We build automated guided vehicles for indoor factories and warehouses. For the next series we need a steering drive wheel unit: one module under the chassis that carries, drives, steers and brakes a single wheel.

1. Volume is 300 a year. The cost aim is €3,000 a unit, with tooling spread over the first 900.
2. The wheel is 205 mm in diameter and carries 8,000 N on concrete.
3. It hangs from our chassis plate. Eight M10 and eight M8 screws, alternating on a 176 mm circle, come down through the plate and enter the unit by up to 17 mm. The plate has a 156 mm opening inside that circle.
4. Floor to mounting face: 280 mm at most. Only cables may stand more than 20 mm above that face.
5. Everything that swivels stays within 240 mm of the steering axis. Floor clearance is at least 12 mm.
6. Mass: 40 kg at most.
7. Supply is 48 V, with 750 W rated for traction and 200 W for steering, and 24 V for auxiliaries. The motor drives sit in the vehicle.
8. Speed is at least 65 m/min. Pull at the tread is 500 N continuous and 1,000 N for starting.
9. With power off, the wheel holds 2,000 N at the tread.
10. Steering covers at least ±110° at 100°/s or more, and can turn the loaded wheel on the spot. The angle is known at power-up.
11. Cables leave upward through the opening. The vehicle leaves 800 mm of them free to twist, and a steering fault must not wind them up further.
12. A worn tyre is changed with the unit still on the vehicle and no greased space opened. Motors, brake and sensors unplug, and no plug fits a wrong socket.
13. Floors are dusty, and no grease may reach them.

# The design

## What the floor asks

The wheel load is 8 kN. I add a sideways skid of half that, 4 kN at the tread.

The speed and pull targets bracket the gear ratio. At 65 m/min a 205 mm wheel turns at 101 rpm, so a 3,000 rpm motor allows 29.7:1 at most. A pull of 500 N needs 51 N m at the wheel. A 750 W motor gives 2.39 N m, so at 94% efficiency the ratio must be at least 22.8:1. It gives twice that torque for starting.

## Fitting it under the chassis

| Choice | Taken | Alternative | Why it loses |
|---|---|---|---|
| Traction motor | along the axle | upright over the wheel | its 110 mm body would stand above the mounting face, where 20 mm is allowed |
| Reducer | inside the wheel | bought in-line box outside the side plate | the motor already ends 180 mm out; 60 mm more uses up the swivel radius |
| Steering bearing | ball ring, 146 mm ball circle | post with two bearings | even at 280 mm height they sit about 40 mm apart: 960 N m / 0.04 m = 24 kN each, with cables needing the centre |
| Frame | plates milled from stock | castings | patterns or dies spread over 900 units, and the seats still need milling |

The cost aim decides the last row. The order along the axle is motor, side plate, wheel, side plate, brake.

## 26.6:1 inside a 160 mm core

One planetary stage with a 15-tooth sun would need a ring of about 380 teeth. Two stages fit:

- **First:** 15, 30 and 75 teeth, module 1, ring fixed: 1 + 75/15 = 6.
- **Second:** 21, 36 and 93 teeth, module 1.25, planets on fixed pins, ring turning with the wheel: 93/21 = 4.43.

Together they give 26.57:1, so 113 rpm, 60 N m rated and 119 N m peak.

The brake loads the gears harder than the motor does. Its 10 N m on the central shaft becomes 266 N m at the wheel. Each second-stage mesh then carries 266 / 0.0581 / 3 = 1.5 kN. The second sun and its carrier float 0.25 mm round the shaft, so the three planets share that load.

The central shaft has one bearing, at the brake. Its other end lies in a splined coupling clamped on the motor shaft, which lets it tilt and slide, so it does not fight the motor's bearings.

## Carrying the wheel and releasing the tyre

Two 100 x 125 x 13 bearings stand 53 mm apart and take 4 kN each in straight running. A skid adds 4,000 x 102.5 / 53 = 7.7 kN to one of them. That makes 11.7 kN against a static rating of 18.3 kN. The 4 kN side thrust does not raise the equivalent static load, as 0.6 x 11.7 + 0.5 x 4 = 9.0 kN is less.

The tyre is polyurethane, 17.5 mm thick, cast on a steel core. The core sits on the hub's 136 mm pilot with eight M6 screws. The hub flange is on the motor side, so the core comes off toward the brake and the reducer stays shut.

## Steering round the cables

The outer ring bolts to the chassis and carries 110 teeth of module 2. A 35-tooth pinion on the swivelling frame walks round it, driven by a 200 W servo through a bought 50:1 gearbox. In all that is 157:1: 114°/s, 91 N m rated, 181 N m peak at 90% efficiency. I estimate 57 to 131 N m for turning on the spot, depending on the floor. This is still to be tested.

At peak the pinion carries 57.6 N m, so 1.65 kN at the teeth and 1.75 kN on the shaft. The gearbox allows 64 N m and 2.8 kN.

The skid tilts the ball ring with 4 kN x 0.24 m = 960 N m. The worst of the 36 balls takes about 8,000/36 + 4 x 960/(0.146 x 36) = 950 N vertically, or 1.35 kN along its 45° contact, before the skid's own sideways push.

A 22-tooth gear on the same ring turns a multi-turn absolute encoder five times per steering turn, so the angle is known at power-up.

The teeth pass over openings in the top plate, for the cords and the sensors' leads. Left open, the gears would drop grease through them to the floor. An acetal tray bridges these openings under the teeth. Its trough runs from 106.5 to 114 mm radius, under ring teeth that lie between 107.5 and 112 mm, and widens under the pinion and the encoder gear. It covers 15,300 mm² and is 1.6 mm deep, so it holds 24 cm³; the gears get 15 cm³ of grease. An acetal guard is screwed down over the tray and closes the gears in. It stands 1 mm off the ring and 1.5 mm under the chassis plate. Between the tray's inner lip and the ring 3.2 mm stay open, toward the openings for the sensors' leads. Whether grease creeps out or dust comes in there is still to be tested.

## Stopping before the cords wind up

Two proximity sensors switch at about ±126°. A block under the ring meets an elastomer buffer at ±135° and lies on steel after 3.5 mm of squeeze, at about 137°. Over 800 mm the cords twist up to 137/0.8 = 171° a metre and are rated for 180°.

## Materials and processes at 300 a year

| Pieces | Material | Process | What it asks of the shape |
|---|---|---|---|
| Top and side plates, connecting blocks, cross pieces | 6061-T6 | milled, anodised | rounded pocket corners |
| Slewing rings | 42CrMo4 | turned, raceways induction hardened; outer one hobbed | boss below the tooth roots, so the hob runs out |
| Internal gears | 42CrMo4 at 30 HRC | turned, broached | open ends, or relief beyond the roots; no hardening afterwards |
| Central shaft, second sun, planets, pinion | 16MnCr5 | turned, hobbed, carburised, bores and seats ground | open tooth ends |
| Covers, housing, carrier, coupling, filling plug | C45 | turned, then milled, drilled or broached | round bodies |
| Gear pins | 100Cr6 | turned, hardened, ground | shoulder or head as press stop |
| Tyre; core | polyurethane; S355 | cast; turned | 8 mm shoulder radius |
| Ball spacers | acetal | moulded | slight taper for release |
| Gear guard, gear tray | acetal | milled from sheet | troughs at least 5 mm wide for the cutter |
| Socket bracket, clip holder | S235 | laser cut, bent | inside radius equal to thickness |
| Stop block; limit block | S235 | milled; laser cut | flat outlines |
| Encoder gear | 6061-T6 | turned, hobbed | hub below the tooth roots |

Motors, steering gearbox, brake, encoder, sensors, balls, every bearing but the slewing bearing, lip seals and connectors are bought.

## Leads, sockets and cords

The leads of the motors, brake and sensors end in eight sockets on a shelf behind the wheel. Thread, coding or pin count differs on all eight. Cords run from there through a channel in the top plate and up the steering axis.

## Assembly and tyre change

The reducer is stacked on the brake-side cover. The stack is gauged, a shim is picked for 0.1 mm end play, and six tie screws close it. Motor side plate and top plate follow, then tyre, brake side plate and connecting blocks. The steering drive comes next, then the gear tray and over it the slewing bearing, then pinion, encoder and gear guard. Traction motor and brake follow, and the wiring comes last.

For a new tyre, lift the vehicle and take off the brake and the lead of the right limit sensor. Undo the cross pieces at the motor side plate only, so that they come away with the brake side plate. Then undo that plate's eight screws and take it off, undo the eight wheel screws and slide the core out.

## Check against the brief

| Need | Verdict |
|---|---|
| 1 Cost | not costed: pieces, tooling and assembly must be priced against €3,000 before release; milled plates, unhardened internal gears and the bought steering gearbox serve it, the gear guard and tray add to it |
| 2 Wheel, load | 205 mm met; wheel bearings within rating by calculation; slewing bearing and tyre life to be tested |
| 3 Mounting | met; threads are 18 mm long |
| 4 Height | met: 250.5 mm; screw heads stand 12.5 mm above the face |
| 5 Room | radius met: 213 mm; clearance 14.5 mm on a new, unloaded tyre, so squeeze and wear may take 2.5 mm: squeeze to be worked out and a wear limit set, or the side plates cut higher |
| 6 Mass | about 33 kg estimated; to be weighed |
| 7 Supply | met: motors of 750 W and 200 W at 48 V; brake, sensors and angle encoder at 24 V |
| 8 Speed, pull | met by calculation: 73 m/min, 582 N and 1,165 N |
| 9 Holding | brake torque met by calculation: 266 / 0.1025 = 2,600 N; tooth strength under it to be worked out |
| 10 Steering | ±126° and 114°/s met; turning on the spot to be tested |
| 11 Cables | twist met: 171° a metre at the steel stop; a stalled drive presses on it with 181 / 0.0895 = 2.0 kN, and the screws of the limit block and the stop block are still to be checked for that and the blow |
| 12 Service | met: the core comes off with the reducer shut, and all eight sockets differ |
| 13 Dust, grease | met by calculation for grease that drops from the steering gears: 15 cm³ over a tray for 24 cm³; the gap at the tray's inner lip against creeping grease and dust, the guard's gaps against dust, and lip seals and sealed bearings elsewhere, to be tested |

Weak spots still open:

- The ball filling hole lies at the side, where driving and braking load it least, but a skid does load that side. The inner race is soft there, so its stress under the worst ball must be worked out.
- The cord channel leaves 3 mm of the 16 mm top plate. Whether that carries the skid's 960 N m needs a sum before release.
- The tyre passes 1.5 mm under that plate, so a stone stuck to the tread will scrape. The plate must rise; 29.5 mm of height are free.
- On a floor with good grip, turning on the spot exceeds the steering's rated torque and can last only seconds. I must ask the buyer how often it happens, and work out the motor's heating from that.
- The steering gearbox's screws lie under the gear tray, so the gearbox comes out only with the slewing bearing off. So do the limit sensors. Whether that suits the buyer's workshop is not yet known.

design.py (build123d, millimetres) builds the pieces and their assembly, and ends with product, the parts list, where each made piece names the folder of its shop programs. Its other words: bodies: what moves as one, the first standing still; joins: how the copies of a body hold; joints: a tree, each at 0 in the pose drawn; stops: copies that meet at the end of a range; couples: gears, screws, belts and cables; cables: drawn only; order: each copy with the way it comes from, and how far; show: about six seconds of the product at work; stands: false if it is held, hung or bolted down; mounted: what a wall, door or bench holds; part_of: the larger machine; carries: the load of its use; yearly: how many are made in a year; spec: the ratings, loads, sizes and flows of such a product; drives: what moves each axis; unit: two parts of one bought reducer or screw; tolerances: datums, sizes and fits that matter, by piece. Part 1 of 4:

FILE: design.py
"""Horizontal AGV steering drive wheel: 205 mm tyre, 750 W traction through a planetary reducer in the wheel, 200 W steering."""
import math

from build123d import *


# ---------------------------------------------------------------- standards
PITCH = {3: 0.5, 4: 0.7, 5: 0.8, 6: 1.0, 8: 1.25, 10: 1.5}
TAP_DRILL = {3: 2.5, 4: 3.3, 5: 4.2, 6: 5.0, 8: 6.8, 10: 8.5}
CLEARANCE = {3: 3.4, 4: 4.5, 5: 5.5, 6: 6.6, 8: 9.0, 10: 11.0}
COUNTERBORE = {3: 6.5, 5: 10.0, 6: 11.0, 8: 14.0}
CAP_HEAD = {3: (5.5, 2.5), 4: (7, 3), 5: (8.5, 4), 6: (10, 5), 8: (13, 6), 10: (16, 8)}  # ISO 4762: head, key
SUNK_HEAD = 2.24  # ISO 10642: head over thread
KEYWAY = {5: (3.0, 2.3), 6: (3.5, 2.8)}  # DIN 6885: depth in the shaft, in the hub
SHAFT_CLIP = {12: (11.5, 1, 3.3, 1.8), 19: (18, 1.2, 3.9, 2.5), 20: (19, 1.2, 4, 2.6)}  # DIN 471: groove, thickness, lug, back
BORE_CLIP = {42: (44.5, 1.75, 5.9, 4.1)}  # DIN 472, likewise
CLIP_PLAY = 0.1
DRILL_POINT = 140
PRESSURE_ANGLE = 20
SLIP, LARGE_SLIP = 0.04, 0.1  # come off each spigot, under and from 100 across
KEYED_PLAY, RUNNING = 0.02, 0.06  # off each keyed shaft; round the shafts inside bought units
GRIP = 0.012  # goes on each shaft under a bearing's turning ring
DOWEL_PLAY = 0.02  # goes on the hole that slips over a pressed dowel
PRESS, LIGHT_PRESS = 0.03, 0.015  # of pins and bearings; the light one, the middle of N6, of needle cups
LEAD, EDGE = 0.5, 0.3  # lead-in chamfer, broken edge

# ---------------------------------------------------------------- wheel; stations along the axle count from the wheel's middle
WHEEL_D, WHEEL_W, SHOULDER_R = 205, 66, 8
AXLE_Z, HALF_W = WHEEL_D / 2, WHEEL_W / 2
CORE_D, CORE_BORE, WEB_T = 170, 160, 12
HUB_D, HUB_FLANGE_D, HUB_FLANGE_T, HUB_RELIEF = 136, 158, 8, 120.5  # the tyre comes off toward the brake and leaves the reducer shut
WHEEL_SCREW_R, WHEEL_SCREW_ANGLES = 74, range(0, 360, 45)
WHEEL_BEARING = (100, 125, 13)  # 61820
BEARING_IN = HALF_W - WHEEL_BEARING[2]
END_PLAY = 0.2
WHEEL_PLAY, WHEEL_SHIM = 0.1, (100.6, 106, 0.5)  # the stack is gauged, and the shim that leaves this end play picked from 0.2 to 1 in tenths

# ---------------------------------------------------------------- traction reducer, packed with grease
FIRST_M, FIRST_SUN, FIRST_PLANET, FIRST_SHIFT = 1, 15, 30, 0.3
SECOND_M, SECOND_SUN, SECOND_PLANET = 1.25, 21, 36
FIRST_RING, SECOND_RING = FIRST_SUN + 2 * FIRST_PLANET, SECOND_SUN + 2 * SECOND_PLANET
FIRST_ORBIT, SECOND_ORBIT = FIRST_M * (FIRST_SUN + FIRST_PLANET) / 2, SECOND_M * (SECOND_SUN + SECOND_PLANET) / 2
FIRST_ANGLES, SECOND_ANGLES = (0, 120, 240), (30, 150, 270)
TRACTION_RATIO = (1 + FIRST_RING / FIRST_SUN) * SECOND_RING / SECOND_SUN
BACKLASH, RING_ADDENDUM = 0.07, 0.75  # off each gear, whose teeth are not ground; modules
SHIM_T, SUN_SHIM_T = 0.5, 1
FIRST_W, SECOND_W = 9, 13
FIRST_NEEDLES, SECOND_NEEDLES = (8, 12, 8), (10, 14, 12)  # HK0808, HK1012, on ground h5 pins
NEEDLE_D, CUP_WALL = 1.5, 0.5
HOUSING_START = -BEARING_IN + END_PLAY
WINDOW_FLOOR = HOUSING_START + SECOND_W + 2 * (SHIM_T + END_PLAY)
SECOND_AT = HOUSING_START + SHIM_T + END_PLAY
HOUSING_D, HOUSING_END, HOUSING_WALL, HOUSING_BORE, HOUSING_ROOM, WINDOW_D = 108, BEARING_IN - 0.5, 1, 32, 78, 50
HOUSING_RELIEF = (98, 2)  # its end falls away from the wheel bearing: from this diameter, so deep
RING_AT, RING_W, RING_FLANGE, RING_FLANGE_D, RING_PILOT = 8, 10, 4, 99.6, 81
RING_END, COVER_FACE = RING_AT + RING_W, RING_AT + RING_FLANGE
OUTPUT_TEETH = (-BEARING_IN + LEAD, -5)
CARRIER_AT, CARRIER_T, CARRIER_D, SPLINE_D = 2, 6, 57, 27
FIRST_AT = CARRIER_AT + CARRIER_T + SHIM_T + END_PLAY / 2
CARRIER_PIN_L, CARRIER_PIN_HEAD, CARRIER_PIN_HOLE, PIN_HEAD_T = CARRIER_T + FIRST_W + 2 * SHIM_T + END_PLAY, 14, 6, 2
SUN_START, SUN_END, SUN_BORE, SUN_RECESS = -19, 7, 12.5, (18.6, 0.8)  # sun and carrier float 0.25 round the shaft, so that the planets share the load
PLANET_PIN_L, PLANET_PIN_HEAD, PLANET_PIN_ROOM, PLANET_PIN_TAPER, PLANET_PIN_HOLE = 30, 12, 13, (9, 2), 11
PLANET_PIN_SEAT, PLANET_PIN_REST = 10.02, 10.05  # its holes in the housing and in the cover
TIE_R, TIE_ANGLES, TIE_HEAD, TIE_THREAD = 45, [a + 60 + s for a in SECOND_ANGLES for s in (-9, 9)], -41, 14
CLOCK_PIN, CLOCK_ANGLE, CLOCK_HOLE = (4, 16), 60, 4.2  # it turns ring gear and housing to the tie screws' threads
FILLER_ANGLE, FILLER_AT, FILLER_THREAD = 132, 37.5, 8

# ---------------------------------------------------------------- side plates and cross pieces
SIDE_IN, SIDE_OUT, SIDE_R, SIDE_BEVEL = 38, 75, 88, 26
LAND_X = (SIDE_IN + SIDE_OUT - SIDE_BEVEL) / 2
SIDE_TOP, PLATE_T = 104, 16
PLATE_Z = AXLE_Z + SIDE_TOP
PLATE_TOP = PLATE_Z + PLATE_T
FRAME_SCREW_X, FRAME_SCREW_YS, FRAME_DOWEL_YS, FRAME_SCREW_SEAT = 54, (-55, -15, 15, 55), (-35, 35), 5.5
FRAME_THREAD, DOWEL_D, DOWEL_L, DOWEL_HOLE = 22, 6, 16, 9
LINK_L, LINK_IN, LINK_OUT, LINK_SLOPE, LINK_SCREW_X, LINK_SCREW_Y, LINK_THREAD = 75, 44, 79, 30, 30, 66, 20  # the connecting blocks over the tyre
SIDE_SCREW_Y, SIDE_SCREW_DOWN, SIDE_SCREW_SEAT = 54, 8, 60  # the brake side plate is screwed to them from its side, and comes off for a new tyre
CROSS_W, CROSS_H, CROSS_T, CROSS_SCREW_DOWN = 98, 33, 4, 16
TONGUE_W, TONGUE_T = 2 * SIDE_IN - 0.6, 8
LAND_THREAD, CLIP_HEIGHT = 12, 12
FLANGE_D, FLANGE_AT, FLANGE_FLOOR = 138, -48, -40
NECK_D, NECK_HOLE, NECK_GAP = 76, 77, 0.3  # the cover's neck centres the motor
FLANGE_SCREW_R, FLANGE_SCREW_ANGLES, FLANGE_SCREW_SEAT = 61, [a + s for a in range(0, 360, 90) for s in (-19, 19)], -63.5
COVER_D = 106
COVER_END, COVER_ROOM, COVER_ROOM_END, BOSS_D, BOSS_END, BOSS_HOLE = 46, 68, 23, 54, 77, 56
COVER_SCREW_R, COVER_SCREW_ANGLES, COVER_SCREW_SEAT, COVER_THREAD = 43, range(0, 360, 60), 60, 13

# ---------------------------------------------------------------- central shaft and coupling
# The coupling is clamped on the motor's shaft and has no bearing of its own. The central shaft has one bearing, at the brake;
# its other end lies in the coupling's spline, which lets it tilt and slide.
SHAFT_START, SHAFT_END, SHAFT_NECK, COLLAR_D, COLLAR_AT, CENTRE_HOLE = -30.5, 104, 13, 25, 46, 3
INPUT_M, INPUT_TEETH, INPUT_PLAY, INPUT_BORE, INPUT_ROOT, INPUT_WAIST = 0.6, 18, 0.03, 10.4, 12.4, (9, -16, 4)  # the spline; the waist behind it: across, from, to
FIRST_SUN_AT, FIRST_SUN_W = SUN_END + SUN_SHIM_T + END_PLAY, 10
SUN_CLIP_AT = SUN_START - SUN_SHIM_T - END_PLAY - SHAFT_CLIP[12][1]
SHAFT_BEARING, SHAFT_BEARING_AT = (20, 42, 12), 52  # 6004
SHAFT_BEARING_END = SHAFT_BEARING_AT + SHAFT_BEARING[2]
LIP_SEAL, LIP_SEAL_AT, SEAL_SHOULDER = (20, 35, 7), 69, 31
INPUT_SEAL, INPUT_SEAL_END, INPUT_SHOULDER = (30, 47, 7), -30, 42
HUB_SEAT_AT = 78
COUPLING_D, COUPLING_START, COUPLING_STEP, COUPLING_END, COUPLING_FLOOR, COUPLING_WEB = 42, -64, -38, -22.5, -35, 2  # the web keeps grease from the motor's shaft
COUPLING_KEYWAY, CHIP_ROOM = 24.5, 2  # the latter under the spline, for the broach
CLAMP_L, CLAMP_SLIT, CLAMP_CUT, CLAMP_SCREW_R, CLAMP_SEAT = 16, 3, 2, 15, 7
BALANCE_D, BALANCE_R, BALANCE_ANGLES = 7, 15.5, (-45, 35)  # they make up for the slits
MOTOR_KEY, BRAKE_KEY = (6, 20, -50), (6, 14, 90)  # width, length, station of the middle

# ---------------------------------------------------------------- traction motor: 80 mm servo frame
MOTOR_FACE, MOTOR_SQ, MOTOR_FLAT, MOTOR_CORNERS = -70, 80, 50, 106
MOTOR_PILOT, MOTOR_PILOT_H, MOTOR_SCREW_R, MOTOR_SHAFT, MOTOR_SHAFT_L, MOTOR_THREAD = 70, 3, 45, 19, 35, 14
MOTOR_POCKET, MOTOR_POCKET_R = 82, 8.5
MOTOR_STEPS = (8, 19, 71, 81, 95, 110)  # from its face: flange, front shield, stator, rear shield, cover, encoder cap
MOTOR_CAP_D, MOTOR_SEAM, OUTLET, OUTLET_RISE, OUTLET_REACH = 67, 0.6, (13, 25, 5), 3.5, 48
STACK_START, STACK_END, STATOR_BORE, ROTOR_D = -64, -26, 43, 42
WINDING_BORE, WINDING_D, WINDING_ROOM, WINDING_HEAD, WINDING_SLOTS, WINDING_SLOT = 45, 65, 66, 9, 12, (8.8, 6)
MOTOR_FRONT_BEARING, FRONT_BEARING_AT, MOTOR_REAR_BEARING, REAR_BEARING_AT = (20, 42, 12), -14, (15, 32, 9), -83  # 6004 and 6002
CAP_ROOM, CAP_WALL, CODE_DISC_D, CODE_DISC_AT, BOARD_AT, BOARD_T, BOARD_HOLE, READING_HEAD = 60, 2, 38, -94.5, -98.4, 1.6, 12, (8, 10, 2.4)
BOX_L, BOX_H, BOX_T, BOX_AT, BOX_SCREWS, BOX_FOOT, BOX_LID = 27, 34, 12, 60.5, (20, 27), 1.5, 4
GLAND_FLATS, GLAND_NUT, GLAND_L, GLAND_NECK, ENCODER_GLAND_AT = 12, 5.5, 9, 5, 101
CORNER_ANGLES = range(45, 360, 90)

# ---------------------------------------------------------------- brake; heights from its mounting face
BRAKE_D, BRAKE_L, BRAKE_FLANGE, BRAKE_DISC_D, BRAKE_DISC, BRAKE_ARMATURE, BRAKE_GAP = 128, 47.5, 5, 95, 9, 6.5, 0.3
BRAKE_BODY_AT, BRAKE_ROUND, BRAKE_BAND = BRAKE_FLANGE + BRAKE_DISC + BRAKE_ARMATURE + BRAKE_GAP, 1.8, 1
BRAKE_SCREW_R, BRAKE_SCREW_ANGLES, BRAKE_SLEEVE_ANGLES, BRAKE_SLEEVE = 55, (90, 210, 330), (30, 150, 270), 9
BRAKE_BORE, BRAKE_HUB_D, BRAKE_HUB_L, BRAKE_THREAD, LINING_BORE, LINING_T = 19, 34, 20, 13, 70, 2
BRAKE_COIL, BRAKE_SPRING_R, BRAKE_SPRING = (66, 92, 18), 26.5, (8, 16)
BRAKE_HUB_AT = SIDE_OUT + BRAKE_FLANGE
RING_WASHER, BRAKE_WASHER = (10.2, 16, 2.5), (5.1, 8.8, 1.6)  # DIN 7980

# ---------------------------------------------------------------- top plate
PLATE_R, PLATE_BEVEL = 135, 3
PLATE_CORNERS, PLATE_CORNER_R = ((140, 112), (128, 145)), 20
RECESS_D, RECESS_DEPTH = 136, 2
CHANNEL_W, CHANNEL_DEPTH, CHANNEL_CORNER, CHANNEL_START, CHANNEL_DROP, CHANNEL_END = 36, 13, 9, -10, 106, 152  # the cords' way under the slewing bearing
SLOT_ANGLE, SLOT_W, SLOT_H, SLOT_START = 39, 14, 10, 100
SENSOR_L, SENSOR_W, SENSOR_H, SENSOR_R, SENSOR_ANGLE, SENSOR_SUNK = 30, 18, 10, 94, 27, 7
SENSOR_POCKET, SENSOR_POCKET_R, SENSOR_SCREWS, SENSOR_SCREW_SEAT = (34, 20), 3.5, ((4, -5), (4, 5)), 6
WAY_R, WAY_ANGLE, WAY_D = 100, 40.5, 22
PLATE_CLIP, PLATE_CLIP_THREAD = (104, 70), 11

# ---------------------------------------------------------------- slewing bearing; heights from the top plate
STEER_M, STEER_RING, STEER_BACKLASH = 2, 110, 0.1
GEAR_LOW, GEAR_HIGH, RING_TOP, RING_BOSS_D, TOOTH_BEVEL = 6, 23, 28, 200, 1
CHASSIS_R, CHASSIS_HOLES = 88, 8
SEAL_ROOM_D, INNER_D, INNER_BORE = 155, 142, 80
RING_SCREW_R, RING_SCREW_ANGLES = 50, (55, 125, 235, 305)
RACE_D, RACE_LOW, RACE_HIGH, RACE_GAP, UNDERCUT_D = 146, 10, 25, 1, 208
RACE_Z = (RACE_LOW + RACE_HIGH) / 2
BALL_D, BALLS, ARCH_R, BALL_PLAY = 10, 36, 5.3, 0.02
SPACER_D, SPACER_L, SPACER_HOLE, SPACER_PLAY = 9, 6, 3, 0.06
SEAL_T, SEAL_D, SEAL_BORE, SEAL_GROOVE_D, SEAL_GROOVE_W, SEAL_LIP = 2, 153.6, 135.2, 136, 1.7, 0.4  # the last: how far each lip is bent
SEAL_HEIGHTS = (RACE_LOW + SEAL_LIP - SEAL_T, RACE_HIGH - SEAL_LIP)
PLUG_D, PLUG_START, PLUG_L, PLUG_RELIEF, PLUG_PIN_R, PLUG_PIN, GREASE_WAY, NIPPLE_THREAD = 11, 38, 32, 0.4, 60, (4, 16), 3, 8
RACE_CASE, RACE_SOFT = 1.5, 67.5  # depth of the hardened skin; beyond this x, round the filling hole, the inner ring stays soft

# ---------------------------------------------------------------- steering limits
STEER_STOP, STEER_POSE = 135, 6
STOP_W, STOP_L, STOP_H, STOP_SUNK, STOP_R, STOP_SCREW_Y, STOP_POCKET = 35, 23, 9, 3, 89.5, 6, (35.1, 31, 4)
BUFFER_D, BUFFER_BORE, BUFFER_GRIP, BUFFER_SQUEEZE = 16, 7, 0.2, 3.5  # after this much, 22%, the limit block lies flat on the stop block's steel
BUFFER_X = STOP_W / 2 + BUFFER_SQUEEZE - BUFFER_D / 2
BLOCK_RADII, BLOCK_T, BLOCK_THREAD = (79, 103), 6, 9  # it passes 1 over the sensors, 9 degrees before the stops; the ring stays 7 away
BLOCK_R, BLOCK_SCREW_ANGLE = sum(BLOCK_RADII) / 2, 90 / CHASSIS_HOLES
BLOCK_HALF = 180 - STEER_STOP - math.degrees(math.asin(BUFFER_SQUEEZE / STOP_R))

# ---------------------------------------------------------------- steering drive; heights from the reducer's face
PINION_TEETH, PINION_ANGLE, PINION_LOW, PINION_HIGH = 35, 134, 24, 36.5
PINION_R = STEER_M * (STEER_RING + PINION_TEETH) / 2
REDUCER_D, REDUCER_L = 70, 80
REDUCER_RATIO, REDUCER_PILOT, REDUCER_PILOT_H, REDUCER_SCREW_R, REDUCER_SCREW_SEAT, ADAPTER_T = 50, 52, 5, 31, 10, 8
REDUCER_SHAFT, REDUCER_SHOULDER, REDUCER_TIP, PINION_KEY = 16, 8, 36, (5, 25, 22)
PINION_BORE = REDUCER_SHAFT + KEYED_PLAY  # ground to slide onto the gearbox's j6 shaft, so that no press loads its bearings
PINION_HUB, PINION_WAY, PINION_FILLET, PINION_WASHER = 28, 36, 0.8, (5.3, 25, 1.5)
STEER_SQ, STEER_FLAT, STEER_CORNERS, STEER_PILOT, STEER_SCREW_R, STEER_L, STEER_FLANGE = 60, 38, 80, 50, 35, 72, 6
STEER_FACE, STEER_SHAFT, STEER_SHAFT_L, STEER_KEY, PILOT_H = -REDUCER_L - ADAPTER_T, 14, 30, (5, 20, 17.5), 3
REDUCER_STAGES, STAGE_D, INPUT_HUB_D, REDUCER_JOURNAL, REDUCER_THREAD, END_THREAD = (-58, -42, -22), 54, 26, 20, 13, 12
STEER_STACK, STEER_ROTOR_D, STEER_TAIL, STEER_ENCODER_ROOM, STEER_OUTLETS, STEER_OUTLET = (-48, -14), 30, 10, (44, -69, -58), (-30, -58), (22, 10, 14)
STEER_RATIO = REDUCER_RATIO * STEER_RING / PINION_TEETH
SIDE_ANGLES = range(0, 360, 90)

# ---------------------------------------------------------------- angle encoder; heights from its face
ENCODER_TEETH, ENCODER_ANGLE, ENCODER_D, ENCODER_L, ENCODER_SUNK, ENCODER_POCKET = 22, 64, 38, 42, 11, 40
ENCODER_R = STEER_M * (STEER_RING + ENCODER_TEETH) / 2
ENCODER_PILOT, ENCODER_SHAFT, ENCODER_TIP, ENCODER_FLAT = 20, 6, 23, 0.5
ENCODER_SCREW_R, ENCODER_SCREW_ANGLES = 15, [ENCODER_ANGLE + a for a in (0, 120, 240)]
ENCODER_PILOT_H, ENCODER_THREAD, ENCODER_ROOM = 4, 7, (24, -20, -14)
GEAR_HUB_D, GEAR_HUB_AT, GEAR_HUB_H, GEAR_W = 18, 5.5, 9, 8

# ---------------------------------------------------------------- guard and tray of the steering gears; heights from the top plate
GUARD_GAP, GUARD_WALL, GUARD_ROOF, GUARD_TOP, GUARD_BORE = 2, 14, 24, 26.5, RING_BOSS_D + 2
GUARD_SCREW_SEAT, GUARD_SCREW_ANGLES = 10, ((200, 270, 340), (53,), (100, 180))  # round the ring, the encoder gear and the pinion
PINION_SCREW_ROOM = (12, 1.5)  # sunk into the guard's roof
TRAY_FLOOR, TRAY_H, TRAY_LIP, TRAY_OPENINGS = 1.2, 2.8, 1.5, (105, 18.5, 15)  # radii, in the same order; the encoder gear's set screw passes over the lip

# ---------------------------------------------------------------- sockets, cords and clips
BRACKET_Y, BRACKET_H, BRACKET_FOOT, BRACKET_T, BRACKET_CORNER = 108, SIDE_TOP, 29, 3, 4
SHELF_W, SHELF_L, SHELF_Z = 100, 84, PLATE_Z - BRACKET_H
BRACKET_NECK, BRACKET_WINDOW = (74, 34), (40, 20)  # width, and depth under the top plate: beside the encoder, and for the cords
BRACKET_SCREWS = ((-29, 128), (29, 128))  # the driver reaches them through two sockets' holes
SOCKET_SIZES = {"M24": (28, 34, 3, 18, 18), "M12": (16, 20, 3, 10, 13), "M8": (10, 13, 2, 8, 10)}  # panel thread, flange, its thickness, front, tail
SOCKET_NUTS = {"M24": (1.5, 32, 4), "M12": (1.5, 19, 3), "M8": (0.75, 12, 2.5)}  # pitch, across flats, thickness
CORD_PLUGS = {"M24": (24, 10, 32, 28, 62), "M12": (12, 8.5, 20, 19, 55), "M8": (8, 6.5, 12.5, 12, 43)}  # thread, its length, ring, body, length
SOCKET_PLAY, SOCKET_FLAT, SOCKET_INSERT = 0.3, 0.8, 0.7
SOCKETS = {  # size, coding, contacts, rating, place on the shelf; no two take the same plug
    "Traction": ("M24", "power", 4, "500 V, 50 A", (0, 150)),
    "Steering": ("M12", "T", 4, "60 V, 12 A", BRACKET_SCREWS[0]),
    "Bus": ("M12", "A", 5, "60 V, 4 A", BRACKET_SCREWS[1]),
    "Steering encoder": ("M12", "A", 8, "30 V, 2 A", (-35, 158)),
    "Traction encoder": ("M12", "A", 12, "30 V, 1.5 A", (35, 158)),
    "Left limit": ("M8", "A", 3, "60 V, 3 A", (-24, 180)),
    "Right limit": ("M8", "A", 4, "30 V, 3 A", (24, 180)),
    "Brake": ("M8", "B", 5, "30 V, 3 A", (0, 180))}
CORDS = {  # diameter, x and height over the floor in the channel, place in the clip on the steering axis
    "Traction": (8, 0, 4, (0, 0)), "Steering": (6, -14.5, 3, (-7, 0)), "Bus": (6, 14.5, 3, (7, 0)),
    "Steering encoder": (6, -7.5, 3, (-3.5, -6)), "Traction encoder": (6, 7.5, 3, (3.5, -6)),
    "Left limit": (4, -11, 8, (-4.5, 5)), "Right limit": (4, 11, 8, (4.5, 5)), "Brake": (4, 5.5, 8.5, (0, 7))}
CORDS_D, BUNDLE_D, LEAD_D, CLIP_T, CLIP_H, CLIP_W, CLIP_REACH = 20, 14, 4, 1.2, 2.6, 10, 8
HOLDER_X, HOLDER_FOOT, HOLDER_H, HOLDER_T, HOLDER_SCREWS = (-24, 14), 20, 25.5, 2.5, ((-8, -13), (8, -13))  # the angle that holds the cords' clip
HOLDER_Y, HOLDER_CLIP = -CORDS_D / 2 - CLIP_T, (-CORDS_D / 2 - CLIP_REACH, HOLDER_H - CLIP_W / 2)
STANDOFF_XY, STANDOFF_L, STANDOFF_FLATS, STANDOFF_THREAD = (-44, 123), 40, 7, (8, 8)  # the stud's, the hole's
LEAD_PLUG_D, LEAD_PLUG_L = 7, 10

UP = (Align.CENTER, Align.CENTER, Align.MIN)
DOWN = (Align.CENTER, Align.CENTER, Align.MAX)
FLIP = Rot(180, 0, 0)


# ================================================================ shared features
def polar(radius, angle):
    return radius * math.cos(math.radians(angle)), radius * math.sin(math.radians(angle))


def along(z):
    return Pos(0, 0, z)


def around(radius, angles, z=0):
    return [Pos(*polar(radius, angle), z) for angle in angles]


def chamfered(outside, inside):
    """Outer and inner lines of a turned piece as (diameter, z). A third number on a corner is its chamfer."""
    loop, lines = outside + inside[::-1], ([], [])
    for k, (d, z, *size) in enumerate(loop):
        corner = Vector(d / 2, z)
        ways = [(Vector(n[0] / 2, n[1]) - corner).normalized() for n in (loop[k - 1], loop[(k + 1) % len(loop)])]
        spots = [corner + way * size[0] for way in ways] if size else [corner]
        lines[k >= len(outside)].extend((2 * spot.X, spot.Y) for spot in spots)
    return lines[0], lines[1][::-1]


def half_section(outside, inside=None):
    outer, inner = chamfered(outside, inside or [(0, outside[0][1]), (0, outside[-1][1])])
    with BuildSketch(Plane.XZ) as section:
        with BuildLine():
            Polyline(*[(d / 2, z) for d, z in outer + inner[::-1]], close=True)
        make_face()
    return section.sketch


def sleeve(bore, outer, low, high, edge=0):
    edge = (edge,) if edge else ()
    return half_section([(outer, low, *edge), (outer, high, *edge)], [(bore, low, *edge), (bore, high, *edge)] if bore else None)


def point_length(d):
    return d / 2 / math.tan(math.radians(DRILL_POINT / 2))


def drill_depth(size, thread):
    return thread + 3 * PITCH[size]


def tapped(size, thread):
    """A blind tapped hole that runs down from the origin."""
    core, deep = TAP_DRILL[size], drill_depth(size, thread)
    with BuildPart() as hole:
        Cylinder(size / 2, thread, align=DOWN)
        Cylinder(core / 2, deep, align=DOWN)
        with Locations((0, 0, -deep)):
            Cone(0, core / 2, point_length(core), align=DOWN)
    return hole.part


def drilled(d, depth):
    """A blind hole that runs down from the origin."""
    with BuildPart() as hole:
        revolve(half_section([(0.2, -depth - point_length(d - 0.2)), (d, -depth), (d, 0)]), Axis.Z)
    return hole.part


def reamed(d, depth):
    """A blind dowel hole with its lead-in."""
    pilot = round(d - 0.2, 1)
    with BuildPart() as hole:
        revolve(half_section([(0.2, -depth - 1 - point_length(pilot - 0.2)), (pilot, -depth - 1), (pilot, -depth), (d, -depth), (d, -EDGE), (d + 2 * EDGE, 0)]), Axis.Z)
    return hole.part


def counterbored(size, seat, through):
    """A screw's hole whose head bears on the origin; seat is the depth of the counterbore above it."""
    with BuildPart() as hole:
        Cylinder(COUNTERBORE[size] / 2, seat, align=UP)
        Cylinder(CLEARANCE[size] / 2, through, align=DOWN)
    return hole.part


def countersunk(size, through):
    with BuildPart() as hole:
        Cylinder(CLEARANCE[size] / 2, through, align=DOWN)
        Cone(0, SUNK_HEAD * size / 2, SUNK_HEAD * size / 2, align=DOWN)
    return hole.part


def hub_keyway(bore, width):
    with BuildSketch() as way:
        Rectangle(bore / 2 + KEYWAY[width][1], width, align=(Align.MIN, Align.CENTER))
    return way.sketch


def key_seat(shaft, key):
    """Where a key lies in a shaft along z: the floor of its keyway, on the +x side."""
    width, _, middle = key
    return Plane((shaft / 2 - KEYWAY[width][0], 0, middle), x_dir=(0, 0, 1), z_dir=(1, 0, 0))


def shaft_keyway(shaft, key):
    with BuildPart() as way:
        with BuildSketch(key_seat(shaft, key)):
            SlotOverall(key[1], key[0])
        extrude(amount=key[0])
    return way.part


def clip_groove(d, start):
    """Corners of the groove for a circlip on a shaft, or in a bore, of diameter d."""
    floor, thickness = (SHAFT_CLIP | BORE_CLIP)[d][:2]
    return [(d, start), (floor, start), (floor, start + thickness + CLIP_PLAY), (d, start + thickness + CLIP_PLAY)]


def tip_d(module, teeth, shift=0):
    return module * (teeth + 2 + 2 * shift)


def ring_bore(module, teeth, shift=0):
    return module * (teeth - 2 * RING_ADDENDUM + 2 * shift)


def half_tooth(module, teeth, shift, backlash, radius):
    """Half the angle that an involute tooth takes up at a radius."""
    pressure = math.radians(PRESSURE_ANGLE)
    here = math.acos(min(1, module * teeth / 2 * math.cos(pressure) / radius))
    thickness = module * (math.pi / 2 + 2 * shift * math.tan(pressure)) - backlash
    return math.degrees(thickness / (module * teeth) + math.tan(pressure) - pressure - math.tan(here) + here)


def tooth_gaps(module, teeth, shift=0, backlash=BACKLASH, z=0):
    """The gaps of an external gear, with a tooth on +x."""
    root, tip = module * (teeth / 2 - 1.25 + shift), tip_d(module, teeth, shift) / 2 + 0.2
    start = max(root + 0.25 * module, module * teeth / 2 * math.cos(math.radians(PRESSURE_ANGLE)))
    radii = [start + (tip - start) * share for share in (0, 0.4, 1)]
    angles = [half_tooth(module, teeth, shift, backlash, r) for r in radii]
    foot = angles[0] + math.degrees(0.15 * module / root)
    with BuildSketch(Plane.XY.offset(z)) as gaps:
        with BuildSketch(mode=Mode.PRIVATE) as gap:
            with BuildLine():
                near = ThreePointArc(*[polar(r, a) for r, a in zip(radii, angles)])
                far = ThreePointArc(*[polar(r, 360 / teeth - a) for r, a in zip(radii, angles)])
                Polyline(near @ 0, polar(root, foot), polar(root, 360 / teeth - foot), far @ 0)
                Line(near @ 1, far @ 1)
            make_face()
        with PolarLocations(0, teeth):
            add(gap.sketch)
    return gaps.sketch


def ring_gaps(module, teeth, shift, backlash, inner, outer, z):
    """The gaps of an internal gear between two diameters, with a gap on +x."""
    radii = [inner / 2 - 0.2 + (outer / 2 - inner / 2 + 0.2) * share for share in (0, 0.5, 1)]
    angles = [half_tooth(module, teeth, shift, -backlash, r) for r in radii]
    with BuildSketch(Plane.XY.offset(z)) as gaps:
        with BuildSketch(mode=Mode.PRIVATE) as gap:
            with BuildLine():
                near = ThreePointArc(*[polar(r, -a) for r, a in zip(radii, angles)])
                far = ThreePointArc(*[polar(r, a) for r, a in zip(radii, angles)])
                Line(near @ 0, far @ 0)
                ThreePointArc(near @ 1, (outer / 2, 0), far @ 1)
            make_face()
        with PolarLocations(0, teeth):
            add(gap.sketch)
    return gaps.sketch


def belt(circles):
    """The outline drawn tight round circles (x, y, radius), given anticlockwise: for each, the angle where the outline meets it and the angle it sweeps round it."""
    normals = []
    for (x0, y0, r0), (x1, y1, r1) in zip(circles, circles[1:] + circles[:1]):
        normals.append(math.degrees(math.atan2(y1 - y0, x1 - x0) - math.acos((r0 - r1) / math.hypot(x1 - x0, y1 - y0))))
    return [(x, y, r, normals[k - 1], (normals[k] - normals[k - 1]) % 360) for k, (x, y, r) in enumerate(circles)]


def belted(circles):
    """The face inside that outline."""
    with BuildSketch() as face:
        with BuildLine():
            arcs = [CenterArc((x, y), r, start, sweep) for x, y, r, start, sweep in belt(circles)]
            for first, second in zip(arcs, arcs[1:] + arcs[:1]):
                Line(first @ 1, second @ 0)
        make_face()
    return face.sketch


# ================================================================ slewing bearing
ARCH_OFFSET = (ARCH_R - BALL_D / 2 - BALL_PLAY) / math.sqrt(2)
SEAL_LOW, SEAL_HIGH = (z + (SEAL_T - SEAL_GROOVE_W) / 2 for z in SEAL_HEIGHTS)  # where the grooves start
STEER_TIP = tip_d(STEER_M, STEER_RING)
OUTER_RING = ([(STEER_TIP, GEAR_LOW, TOOTH_BEVEL), (STEER_TIP, GEAR_HIGH, TOOTH_BEVEL), (RING_BOSS_D, GEAR_HIGH), (RING_BOSS_D, RING_TOP, LEAD)],
              [(UNDERCUT_D, GEAR_LOW, LEAD), (UNDERCUT_D, RACE_LOW), (RACE_D + RACE_GAP, RACE_LOW, EDGE), (RACE_D + RACE_GAP, RACE_HIGH, EDGE),
               (SEAL_ROOM_D, RACE_HIGH), (SEAL_ROOM_D, RING_TOP, EDGE)])
INNER_RING = ([(RECESS_D - LARGE_SLIP, -RECESS_DEPTH, LEAD), (RECESS_D - LARGE_SLIP, GEAR_LOW), (INNER_D, GEAR_LOW, EDGE), (INNER_D, SEAL_LOW), (SEAL_GROOVE_D, SEAL_LOW),
               (SEAL_GROOVE_D, SEAL_LOW + SEAL_GROOVE_W), (RACE_D - RACE_GAP, SEAL_LOW + SEAL_GROOVE_W, EDGE), (RACE_D - RACE_GAP, SEAL_HIGH, EDGE), (SEAL_GROOVE_D, SEAL_HIGH),
               (SEAL_GROOVE_D, SEAL_HIGH + SEAL_GROOVE_W), (INNER_D, SEAL_HIGH + SEAL_GROOVE_W), (INNER_D, RING_TOP, EDGE)],
              [(INNER_BORE, -RECESS_DEPTH, LEAD), (INNER_BORE, RING_TOP, LEAD)])
CHASSIS_ANGLES = {10: [k * 360 / CHASSIS_HOLES for k in range(CHASSIS_HOLES)], 8: [(k + 0.5) * 360 / CHASSIS_HOLES for k in range(CHASSIS_HOLES)]}
BLOCK_SCREW_ANGLES = (90 - BLOCK_SCREW_ANGLE, 90 + BLOCK_SCREW_ANGLE)
PLUG = ([(PLUG_D - 0.03, 0, LEAD), (PLUG_D - 0.03, PLUG_L, 0.2)], [(GREASE_WAY, 0), (GREASE_WAY, PLUG_L)])
PLUG_GROOVE = RACE_D / 2 - PLUG_RELIEF - PLUG_START


def raceway(side):
    """Section of a four-point raceway, a pointed arch. side: 1 in the outer ring, -1 in the inner."""
    with BuildSketch(Plane.XZ) as arch:
        with Locations((RACE_D / 2 - side * ARCH_OFFSET, RACE_Z + ARCH_OFFSET)):
            Circle(ARCH_R)
        with Locations((RACE_D / 2 - side * ARCH_OFFSET, RACE_Z - ARCH_OFFSET)):
            Circle(ARCH_R, mode=Mode.INTERSECT)
    return arch.sketch


def make_outer_ring():
    with BuildPart() as ring:
        revolve(half_section(*OUTER_RING), Axis.Z)
        revolve(raceway(1), Axis.Z, mode=Mode.SUBTRACT)
        for size, angles in CHASSIS_ANGLES.items():  # the chassis face: 8 x M10 and 8 x M8 on PCD 176, for screws that enter 17 at most, round an opening of 156
            with Locations(*around(CHASSIS_R, angles, RING_TOP)):
                Cylinder(size / 2, RING_TOP - RACE_LOW, align=DOWN, mode=Mode.SUBTRACT)
        with Locations(*[spot * FLIP for spot in around(BLOCK_R, BLOCK_SCREW_ANGLES, RACE_LOW)]):
            add(tapped(5, BLOCK_THREAD), mode=Mode.SUBTRACT)
        extrude(tooth_gaps(STEER_M, STEER_RING, backlash=STEER_BACKLASH), RING_TOP, mode=Mode.SUBTRACT)
    return ring.part


def make_inner_ring():
    with BuildPart() as ring:
        revolve(half_section(*INNER_RING), Axis.Z)
        revolve(raceway(-1), Axis.Z, mode=Mode.SUBTRACT)
        with Locations(*around(RING_SCREW_R, RING_SCREW_ANGLES)):
            Hole(CLEARANCE[10] / 2)
        with BuildSketch(Plane.YZ):  # the balls go in here, at the side, where driving and braking load them least
            with Locations((0, RACE_Z)):
                Circle(PLUG_D / 2)
        extrude(amount=RACE_D, mode=Mode.SUBTRACT)
        with Locations((PLUG_PIN_R, 0, RACE_Z)):
            Cylinder((PLUG_PIN[0] - PRESS) / 2, RING_TOP, align=DOWN, mode=Mode.SUBTRACT)
    return ring.part


def make_filling_plug():
    with BuildPart() as plug:
        revolve(half_section(*PLUG), Axis.Z)
        with Locations(FLIP):
            add(tapped(6, NIPPLE_THREAD), mode=Mode.SUBTRACT)
        with Locations((0, 0, PLUG_GROOVE)):  # its share of the raceway is relieved and carries no load
            Cylinder(BALL_D / 2, 2 * PLUG_D, rotation=(0, 90, 0), mode=Mode.SUBTRACT)
        with Locations((0, 0, PLUG_PIN_R - PLUG_START)):
            Cylinder(PLUG_PIN[0] / 2, 2 * PLUG_D, rotation=(90, 0, 0), mode=Mode.SUBTRACT)
    return plug.part


def make_ball_spacer():
    reach = RACE_D * math.sin(math.pi / BALLS / 2)
    with BuildPart() as spacer:
        Cone(SPACER_D / 2, SPACER_D / 2 - 0.06, SPACER_L / 2, align=UP)
        mirror(about=Plane.XY)
        with Locations((0, 0, reach), (0, 0, -reach)):
            Sphere(BALL_D / 2 + SPACER_PLAY, mode=Mode.SUBTRACT)
        Hole(SPACER_HOLE / 2)
    return spacer.part


def make_slewing_seal():
    with BuildPart() as seal:
        with BuildSketch():
            Circle(SEAL_D / 2)
            Circle(SEAL_BORE / 2, mode=Mode.SUBTRACT)
        extrude(amount=SEAL_T)
    return seal.part


def block_corner(radius, side, offset=STOP_W / 2):
    """The limit block's ends stand off a radius by half the stop block's width."""
    return polar(radius, 90 + side * (BLOCK_HALF - math.degrees(math.asin(offset / radius))))


def make_limit_block():
    with BuildPart() as block:
        with BuildSketch():
            with BuildLine():
                inner, outer = (ThreePointArc(block_corner(r, -1), (0, r), block_corner(r, 1)) for r in BLOCK_RADII)
                Line(inner @ 0, outer @ 0)
                Line(inner @ 1, outer @ 1)
            make_face()
        extrude(amount=BLOCK_T)
        with Locations(*[spot * FLIP for spot in around(BLOCK_R, BLOCK_SCREW_ANGLES)]):
            add(countersunk(5, BLOCK_T), mode=Mode.SUBTRACT)
    return block.part


BUFFERS = [(side * BUFFER_X, 0) for side in (-1, 1)]
STOP_SCREWS = [(0, side * STOP_SCREW_Y) for side in (-1, 1)]
BUFFER = ([(BUFFER_D, 0, LEAD), (BUFFER_D, STOP_H, LEAD)], [(BUFFER_BORE, 0), (BUFFER_BORE, STOP_H)])


def make_stop_block():  # its foot is let into the top plate, which takes the blow
    with BuildPart() as block:
        with Locations((0, 0, -STOP_SUNK)):
            Box(STOP_W, STOP_L, STOP_SUNK + STOP_H, align=UP)
        chamfer(block.edges().group_by(Axis.Z)[0], LEAD)
        with Locations(*BUFFERS):
            Cylinder((BUFFER_D - BUFFER_GRIP) / 2, STOP_H, align=UP, mode=Mode.SUBTRACT)
        with Locations(*[(x, y, STOP_H) for x, y in STOP_SCREWS]):
            add(countersunk(4, STOP_SUNK + STOP_H), mode=Mode.SUBTRACT)
    return block.part


def make_stop_buffer():
    with BuildPart() as buffer:
        revolve(half_section(*BUFFER), Axis.Z)
    return buffer.part


# ================================================================ frame
PLATE_CIRCLES = [(0, 0, PLATE_R), *[(x, y, PLATE_CORNER_R) for x, y in PLATE_CORNERS], *[(-x, y, PLATE_CORNER_R) for x, y in PLATE_CORNERS[::-1]]]
PINION_XY, ENCODER_XY = polar(PINION_R, PINION_ANGLE), polar(ENCODER_R, ENCODER_ANGLE)
LINKS = [Pos(SIDE_IN - LINK_L / 2, 0) * Rot(0, 0, turn) * Pos(0, LINK_SCREW_Y) for turn in (180, 0)]  # they lie against the brake side plate before they are tightened
FRAME_SCREWS = [(-FRAME_SCREW_X, y) for y in FRAME_SCREW_YS] + [tuple((link * Pos(side * LINK_SCREW_X, 0)).position)[:2] for link in LINKS for side in (-1, 1)]
FRAME_DOWELS = [(-FRAME_SCREW_X, y) for y in FRAME_DOWEL_YS]
SIDE_SCREWS = [(side * SIDE_SCREW_Y, SIDE_TOP - SIDE_SCREW_DOWN, SIDE_SCREW_SEAT) for side in (-1, 1)]
SENSOR_SEATS = [Rot(0, 0, side * SENSOR_ANGLE) * Pos(0, -SENSOR_R) * Rot(0, 0, 90 - side * 90) for side in (-1, 1)]  # the lead leaves along +x
SENSOR_SCREW_SPOTS = [seat * Pos(*spot) for seat in SENSOR_SEATS for spot in SENSOR_SCREWS]
WAYS = [polar(WAY_R, side * WAY_ANGLE - 90) for side in (-1, 1)]
STEER_GEARS = [(0, 0, STEER_TIP / 2), (*ENCODER_XY, tip_d(STEER_M, ENCODER_TEETH) / 2), (*PINION_XY, tip_d(STEER_M, PINION_TEETH) / 2)]  # anticlockwise
GUARD_SPOTS = [Pos(x, y) * spot for (x, y, r), angles in zip(STEER_GEARS, GUARD_SCREW_ANGLES) for spot in around(r + GUARD_GAP + GUARD_WALL / 2, angles)]
PLATE_M4 = [(x, y - STOP_R) for x, y in STOP_SCREWS] + [(x, y + HOLDER_Y) for x, y in HOLDER_SCREWS]
REDUCER_SCREWS = [Pos(*PINION_XY) * spot for spot in around(REDUCER_SCREW_R, SIDE_ANGLES)]
ENCODER_SCREWS = [Pos(*ENCODER_XY) * spot for spot in around(ENCODER_SCREW_R, ENCODER_SCREW_ANGLES)]


def bore_with_lead(d, depth):
    """A bore that runs down from the origin."""
    with BuildPart() as bore:
        revolve(half_section([(d, -depth), (d, -LEAD), (d + 2 * LEAD, 0)]), Axis.Z)
    return bore.part


def make_top_plate():
    with BuildPart() as plate:
        extrude(belted(PLATE_CIRCLES), PLATE_T)
        chamfer(plate.edges().group_by(Axis.Z)[-1], PLATE_BEVEL)
        with Locations((0, 0, PLATE_T)):  # seat of the slewing bearing
            add(bore_with_lead(RECESS_D, RECESS_DEPTH), mode=Mode.SUBTRACT)
        for start, depth in ((CHANNEL_DROP, PLATE_T), (CHANNEL_START, CHANNEL_DEPTH)):  # the cords come up at the rear and run to the steering axis
            with BuildSketch(Plane.XY.offset(PLATE_T)):
                with Locations((0, (start + CHANNEL_END) / 2)):
                    RectangleRounded(CHANNEL_W, CHANNEL_END - start, CHANNEL_CORNER)
            extrude(amount=-depth, mode=Mode.SUBTRACT)
        with Locations(*around(RING_SCREW_R, RING_SCREW_ANGLES)):
            Hole(10 / 2)
        with Locations(*[(x, y, FRAME_SCREW_SEAT) for x, y in FRAME_SCREWS]):
            add(counterbored(8, PLATE_T, PLATE_T), mode=Mode.SUBTRACT)
        with Locations(*[Pos(*spot) * FLIP for spot in FRAME_DOWELS]):
            add(reamed(DOWEL_D + DOWEL_PLAY, DOWEL_HOLE), mode=Mode.SUBTRACT)
        with BuildSketch():  # slots for the sensors' leads
            with Locations(*[Rot(0, 0, side * SLOT_ANGLE - 90) * Pos(SLOT_START + PLATE_R / 2, 0) for side in (-1, 1)]):
                SlotCenterToCenter(PLATE_R, SLOT_W)
        extrude(amount=SLOT_H, mode=Mode.SUBTRACT)
        with Locations(*WAYS):
            Hole(WAY_D / 2)
        with BuildSketch(Plane.XY.offset(PLATE_T)):
            with Locations(*SENSOR_SEATS):
                RectangleRounded(*SENSOR_POCKET, SENSOR_POCKET_R)
        extrude(amount=-SENSOR_SUNK, mode=Mode.SUBTRACT)
        with Locations(*SENSOR_SCREW_SPOTS):
            Hole(3 / 2)
        with BuildSketch(Plane.XY.offset(PLATE_T)):
            with Locations((0, -STOP_R)):
                RectangleRounded(*STOP_POCKET)
        extrude(amount=-STOP_SUNK, mode=Mode.SUBTRACT)
        with Locations(*PLATE_M4):
            Hole(4 / 2)
        with Locations(*GUARD_SPOTS):
            Hole(5 / 2)
        with Locations(Pos(*PINION_XY) * FLIP):  # face of a 70 mm planetary reducer: pilot 52, 4 x M5 on PCD 62
            add(bore_with_lead(REDUCER_PILOT, REDUCER_PILOT_H + LEAD), mode=Mode.SUBTRACT)
            Hole(PINION_WAY / 2)
        with Locations(*[spot * Pos(0, 0, REDUCER_SCREW_SEAT) for spot in REDUCER_SCREWS]):
            add(counterbored(5, PLATE_T, PLATE_T), mode=Mode.SUBTRACT)
        with Locations(Pos(*ENCODER_XY) * FLIP):  # face of a 38 mm encoder: pilot 20, 3 x M3 on PCD 30
            add(bore_with_lead(ENCODER_POCKET, ENCODER_SUNK), mode=Mode.SUBTRACT)
            Hole(ENCODER_PILOT / 2)
        with Locations(*ENCODER_SCREWS):
            Hole(CLEARANCE[3] / 2)
        with Locations(*BRACKET_SCREWS):
            Hole(5 / 2)
        with Locations(Pos(*PLATE_CLIP) * FLIP):
            add(tapped(4, PLATE_CLIP_THREAD), mode=Mode.SUBTRACT)
    return plate.part


def side_blank(side):
    """What both side plates share. z runs along the axle and y upward; side is -1 toward the motor, 1 toward the brake."""
    with BuildPart() as plate:
        with BuildSketch(Plane.XY.offset(side * SIDE_IN)):
            with BuildLine():
                Polyline((-SIDE_R, 0), (-SIDE_R, SIDE_TOP), (SIDE_R, SIDE_TOP), (SIDE_R, 0))
                CenterArc((0, 0), SIDE_R, 180, 180)
            make_face()
        extrude(amount=SIDE_OUT - SIDE_IN, dir=(0, 0, side))
        chamfer(plate.edges().group_by(Axis.Z)[-(side > 0)].sort_by(Axis.Y)[:-1], SIDE_BEVEL)
        with Locations(*[Pos(end * SIDE_R, height, side * LAND_X) * Rot(0, end * 90, 0) for end, height in LAND_HOLES[side]]):
            add(tapped(4, LAND_THREAD), mode=Mode.SUBTRACT)
    return plate.part


CROSS_HOLES = [(end, SIDE_TOP - CROSS_SCREW_DOWN) for end in (-1, 1)]  # front or rear, height over the axle
LAND_HOLES = {-1: CROSS_HOLES, 1: CROSS_HOLES + [(1, CLIP_HEIGHT)]}


def make_motor_side_plate():
    with BuildPart() as plate:
        add(side_blank(-1))
        with Locations(*[Pos(x, SIDE_TOP, -FRAME_SCREW_X) * Rot(-90, 0, 0) for x in FRAME_SCREW_YS]):
            add(tapped(8, FRAME_THREAD), mode=Mode.SUBTRACT)
        with Locations(*[Pos(y, SIDE_TOP, x) * Rot(-90, 0, 0) for x, y in FRAME_DOWELS]):
            add(reamed(DOWEL_D - PRESS, DOWEL_HOLE), mode=Mode.SUBTRACT)
        with Locations((0, 0, -SIDE_IN)):
            add(bore_with_lead(FLANGE_D, -SIDE_IN - FLANGE_AT), mode=Mode.SUBTRACT)
        with BuildSketch(Plane.XY.offset(-SIDE_OUT)):
            RectangleRounded(MOTOR_POCKET, MOTOR_POCKET, MOTOR_POCKET_R)
        extrude(amount=SIDE_OUT + MOTOR_FACE, mode=Mode.SUBTRACT)
        with Locations((0, 0, FLANGE_AT)):
            add(bore_with_lead(NECK_HOLE, SIDE_OUT), mode=Mode.SUBTRACT)
        with Locations(*[spot * FLIP for spot in around(MOTOR_SCREW_R, CORNER_ANGLES, MOTOR_FACE)]):  # face of an 80 mm servo frame: 4 x M5 on PCD 90
            add(tapped(5, MOTOR_THREAD), mode=Mode.SUBTRACT)
        with Locations(*[spot * FLIP for spot in around(FLANGE_SCREW_R, FLANGE_SCREW_ANGLES, FLANGE_SCREW_SEAT)]):
            add(counterbored(8, SIDE_IN, SIDE_IN), mode=Mode.SUBTRACT)
    return plate.part


def make_brake_side_plate():
    with BuildPart() as plate:
        add(side_blank(1))
        with Locations(Pos(0, 0, SIDE_IN) * FLIP):
            add(bore_with_lead(COVER_D, COVER_END - SIDE_IN), mode=Mode.SUBTRACT)
        Hole(BOSS_HOLE / 2)
        with Locations(*around(COVER_SCREW_R, COVER_SCREW_ANGLES, COVER_SCREW_SEAT), *[Pos(*spot) for spot in SIDE_SCREWS]):
            add(counterbored(8, SIDE_IN, SIDE_IN), mode=Mode.SUBTRACT)
        with Locations(*around(BRAKE_SCREW_R, BRAKE_SCREW_ANGLES, SIDE_OUT)):
            add(tapped(5, BRAKE_THREAD), mode=Mode.SUBTRACT)
    return plate.part


def link_section():
    """The connecting block's underside passes the tyre as closely as the top plate does."""
    slope = math.radians(LINK_SLOPE)
    under = [(y - LINK_SCREW_Y, (SIDE_TOP - y * math.sin(slope)) / math.cos(slope) - SIDE_TOP) for y in (LINK_IN, LINK_OUT)]
    return under + [(y, 0) for y, _ in under[::-1]]


def make_connecting_block():  # both ends are tapped, so that one piece serves front and rear
    with BuildPart() as block:
        with BuildSketch(Plane.YZ):
            Polygon(*link_section(), align=None)
        extrude(amount=LINK_L / 2, both=True)
        with Locations(*[(side * LINK_SCREW_X, 0) for side in (-1, 1)]):
            Hole(8 / 2)
        with Locations(*[Pos(side * LINK_L / 2, SIDE_SCREW_Y - LINK_SCREW_Y, -SIDE_SCREW_DOWN) * Rot(0, side * 90, 0) for side in (-1, 1)]):
            add(tapped(8, LINK_THREAD), mode=Mode.SUBTRACT)
    return block.part


def make_cross_piece():
    with BuildPart() as cross:
        Box(CROSS_W, CROSS_H, CROSS_T, align=(Align.CENTER, Align.MAX, Align.MIN))
        Box(TONGUE_W, CROSS_H, TONGUE_T, align=(Align.CENTER, Align.MAX, Align.MAX))  # between the side plates
        chamfer(cross.edges().group_by(Axis.Z)[0], LEAD)
        chamfer(cross.edges().group_by(Axis.Z)[-1], EDGE)
        with Locations(*[(side * LAND_X, -CROSS_SCREW_DOWN, CROSS_T) for side in (-1, 1)]):
            add(countersunk(4, CROSS_T), mode=Mode.SUBTRACT)
    return cross.part


def flatted_circle(d, play=0):
    """Section of a socket's barrel, or of its hole: the flat keeps it from turning."""
    with BuildSketch() as section:
        Circle((d + play) / 2)
        with Locations((0, SOCKET_FLAT - (d + play) / 2)):
            Rectangle(d, d, align=(Align.CENTER, Align.MAX), mode=Mode.SUBTRACT)
    return section.sketch

def make_socket_bracket():  # two ears under the top plate, a wall that shields the sockets from the tyre, and their shelf
    t, low = BRACKET_T, BRACKET_T - BRACKET_H
    with BuildPart() as bracket:
        with BuildSketch(Plane.YZ) as section:
            Polygon((BRACKET_FOOT, 0), (0, 0), (0, -BRACKET_H), (SHELF_L, -BRACKET_H), (SHELF_L, low), (t, low), (t, -t), (BRACKET_FOOT, -t), align=None)
            fillet(section.vertices().group_by(Axis.X)[1], t)
            fillet(section.vertices().group_by(Axis.X)[0], 2 * t)
        extrude(amount=SHELF_W / 2, both=True)
        with BuildSketch(Plane.XZ):
            Rectangle(SHELF_W, BRACKET_NECK[1], align=(Align.CENTER, Align.MAX))
            Rectangle(*BRACKET_NECK, align=(Align.CENTER, Align.MAX), mode=Mode.SUBTRACT)
            Rectangle(*BRACKET_WINDOW, align=(Align.CENTER, Align.MAX))
        extrude(amount=-BRACKET_FOOT, mode=Mode.SUBTRACT)
        fillet([edge for edge in bracket.edges().filter_by(Axis.Z) if edge.center().Y > 2 * t]
               + [edge for edge in bracket.edges().filter_by(Axis.Y) if low + t < edge.center().Z < -2 * t], BRACKET_CORNER)
        with Locations(*[(x, y - BRACKET_Y) for x, y in BRACKET_SCREWS]):
            Cylinder(CLEARANCE[5] / 2, t, align=DOWN, mode=Mode.SUBTRACT)
        with BuildSketch(Plane.XY.offset(-BRACKET_H)):
            for size, *_, (x, y) in SOCKETS.values():
                add(Pos(x, y - BRACKET_Y) * flatted_circle(SOCKET_SIZES[size][0], SOCKET_PLAY))
            with Locations((STANDOFF_XY[0], STANDOFF_XY[1] - BRACKET_Y)):
                Circle(CLEARANCE[4] / 2)
        extrude(amount=t, mode=Mode.SUBTRACT)
    return bracket.part


def make_clip_holder():
    (left, right), t = HOLDER_X, HOLDER_T
    with BuildPart() as holder:
        with BuildSketch(Plane.YZ.offset(left)) as angle:
            Polygon((-HOLDER_FOOT, 0), (0, 0), (0, HOLDER_H), (-t, HOLDER_H), (-t, t), (-HOLDER_FOOT, t), align=None)
            fillet(angle.vertices().sort_by_distance((0, 0))[1], t)
            fillet(angle.vertices().sort_by_distance((0, 0))[0], 2 * t)
        extrude(amount=right - left, dir=(1, 0, 0))
        fillet(holder.edges().filter_by(Axis.Y).group_by(Axis.Z)[-1] + holder.edges().filter_by(Axis.Z).group_by(Axis.Y)[0], BRACKET_CORNER)
        with Locations(*HOLDER_SCREWS):
            Hole(CLEARANCE[4] / 2)
        with BuildSketch(Plane.XZ):
            with Locations(HOLDER_CLIP):
                Circle(4 / 2)
        extrude(amount=t, mode=Mode.SUBTRACT)
    return holder.part


# ================================================================ wheel
TYRE_CORE = ([(CORE_D, -HALF_W), (CORE_D, HALF_W)],
             [(CORE_BORE, -HALF_W, LEAD), (CORE_BORE, -WEB_T / 2), (HUB_D, -WEB_T / 2, 1), (HUB_D, WEB_T / 2, LEAD), (CORE_BORE, WEB_T / 2), (CORE_BORE, HALF_W, LEAD)])
OUTPUT_BORE, OUTPUT_ROOT = ring_bore(SECOND_M, SECOND_RING), SECOND_M * (SECOND_RING + 2.5)
HUB_BORE = WHEEL_BEARING[1] - PRESS  # N7
HUB_FLANGE_AT = -WEB_T / 2 - HUB_FLANGE_T
OUTPUT_RING = ([(HUB_D, -HALF_W, LEAD), (HUB_D, HUB_FLANGE_AT), (HUB_FLANGE_D, HUB_FLANGE_AT, LEAD), (HUB_FLANGE_D, -WEB_T / 2, LEAD),
                (HUB_D - LARGE_SLIP, -WEB_T / 2), (HUB_D - LARGE_SLIP, HALF_W, 1)],
               [(HUB_BORE, -HALF_W, LEAD), (HUB_BORE, -BEARING_IN), (HUB_RELIEF, -BEARING_IN), (HUB_RELIEF, OUTPUT_TEETH[0]), (OUTPUT_BORE, OUTPUT_TEETH[0]),
                (OUTPUT_BORE, OUTPUT_TEETH[1]), (HUB_RELIEF, OUTPUT_TEETH[1]), (HUB_RELIEF, BEARING_IN), (HUB_BORE, BEARING_IN), (HUB_BORE, HALF_W, LEAD)])


def make_tyre():
    with BuildPart() as tyre:
        Cylinder(WHEEL_D / 2, WHEEL_W)
        fillet(tyre.edges().filter_by(GeomType.CIRCLE), SHOULDER_R)
        Hole(CORE_D / 2)
    return tyre.part


def make_tyre_core():
    with BuildPart() as core:
        revolve(half_section(*TYRE_CORE), Axis.Z)
        with Locations(*around(WHEEL_SCREW_R, WHEEL_SCREW_ANGLES)):
            Hole(CLEARANCE[6] / 2)
    return core.part


def make_output_ring_gear():
    with BuildPart() as ring:
        revolve(half_section(*OUTPUT_RING), Axis.Z)
        with Locations(*around(WHEEL_SCREW_R, WHEEL_SCREW_ANGLES)):
            Hole(6 / 2)
        extrude(ring_gaps(SECOND_M, SECOND_RING, 0, BACKLASH, OUTPUT_BORE, OUTPUT_ROOT, -HALF_W), WHEEL_W, mode=Mode.SUBTRACT)
    return ring.part


# ================================================================ traction reducer
SEAT_D = WHEEL_BEARING[0]
SHAFT_GROOVE_AT = SHAFT_BEARING_AT - BORE_CLIP[42][1] - CLIP_PLAY
NECK_END = MOTOR_FACE + NECK_GAP  # it takes the 70 mm pilot of an 80 mm servo frame
WHEEL_SHIM_AT = -HALF_W - WHEEL_SHIM[2]
MOTOR_COVER = ([(NECK_D, NECK_END, LEAD), (NECK_D, FLANGE_AT), (FLANGE_D - LARGE_SLIP, FLANGE_AT, 1), (FLANGE_D - LARGE_SLIP, -SIDE_IN, LEAD), (COVER_D, -SIDE_IN),
                (COVER_D, WHEEL_SHIM_AT, EDGE), (SEAT_D, WHEEL_SHIM_AT), (SEAT_D, HOUSING_START, LEAD)],
               [(MOTOR_PILOT, NECK_END, EDGE), (MOTOR_PILOT, FLANGE_FLOOR), (INPUT_SEAL[1], FLANGE_FLOOR, 0.8), (INPUT_SEAL[1], INPUT_SEAL_END),
                (INPUT_SHOULDER, INPUT_SEAL_END), (INPUT_SHOULDER, HOUSING_START, LEAD)])
HOUSING = ([(HOUSING_RELIEF[0], HOUSING_START), (HOUSING_D, HOUSING_START + HOUSING_RELIEF[1]), (HOUSING_D, HOUSING_END, 1)],
           [(HOUSING_BORE, HOUSING_START, LEAD), (HOUSING_BORE, HOUSING_WALL, LEAD), (HOUSING_ROOM, HOUSING_WALL), (HOUSING_ROOM, RING_AT, LEAD),
            (SEAT_D, RING_AT), (SEAT_D, HOUSING_END, LEAD)])
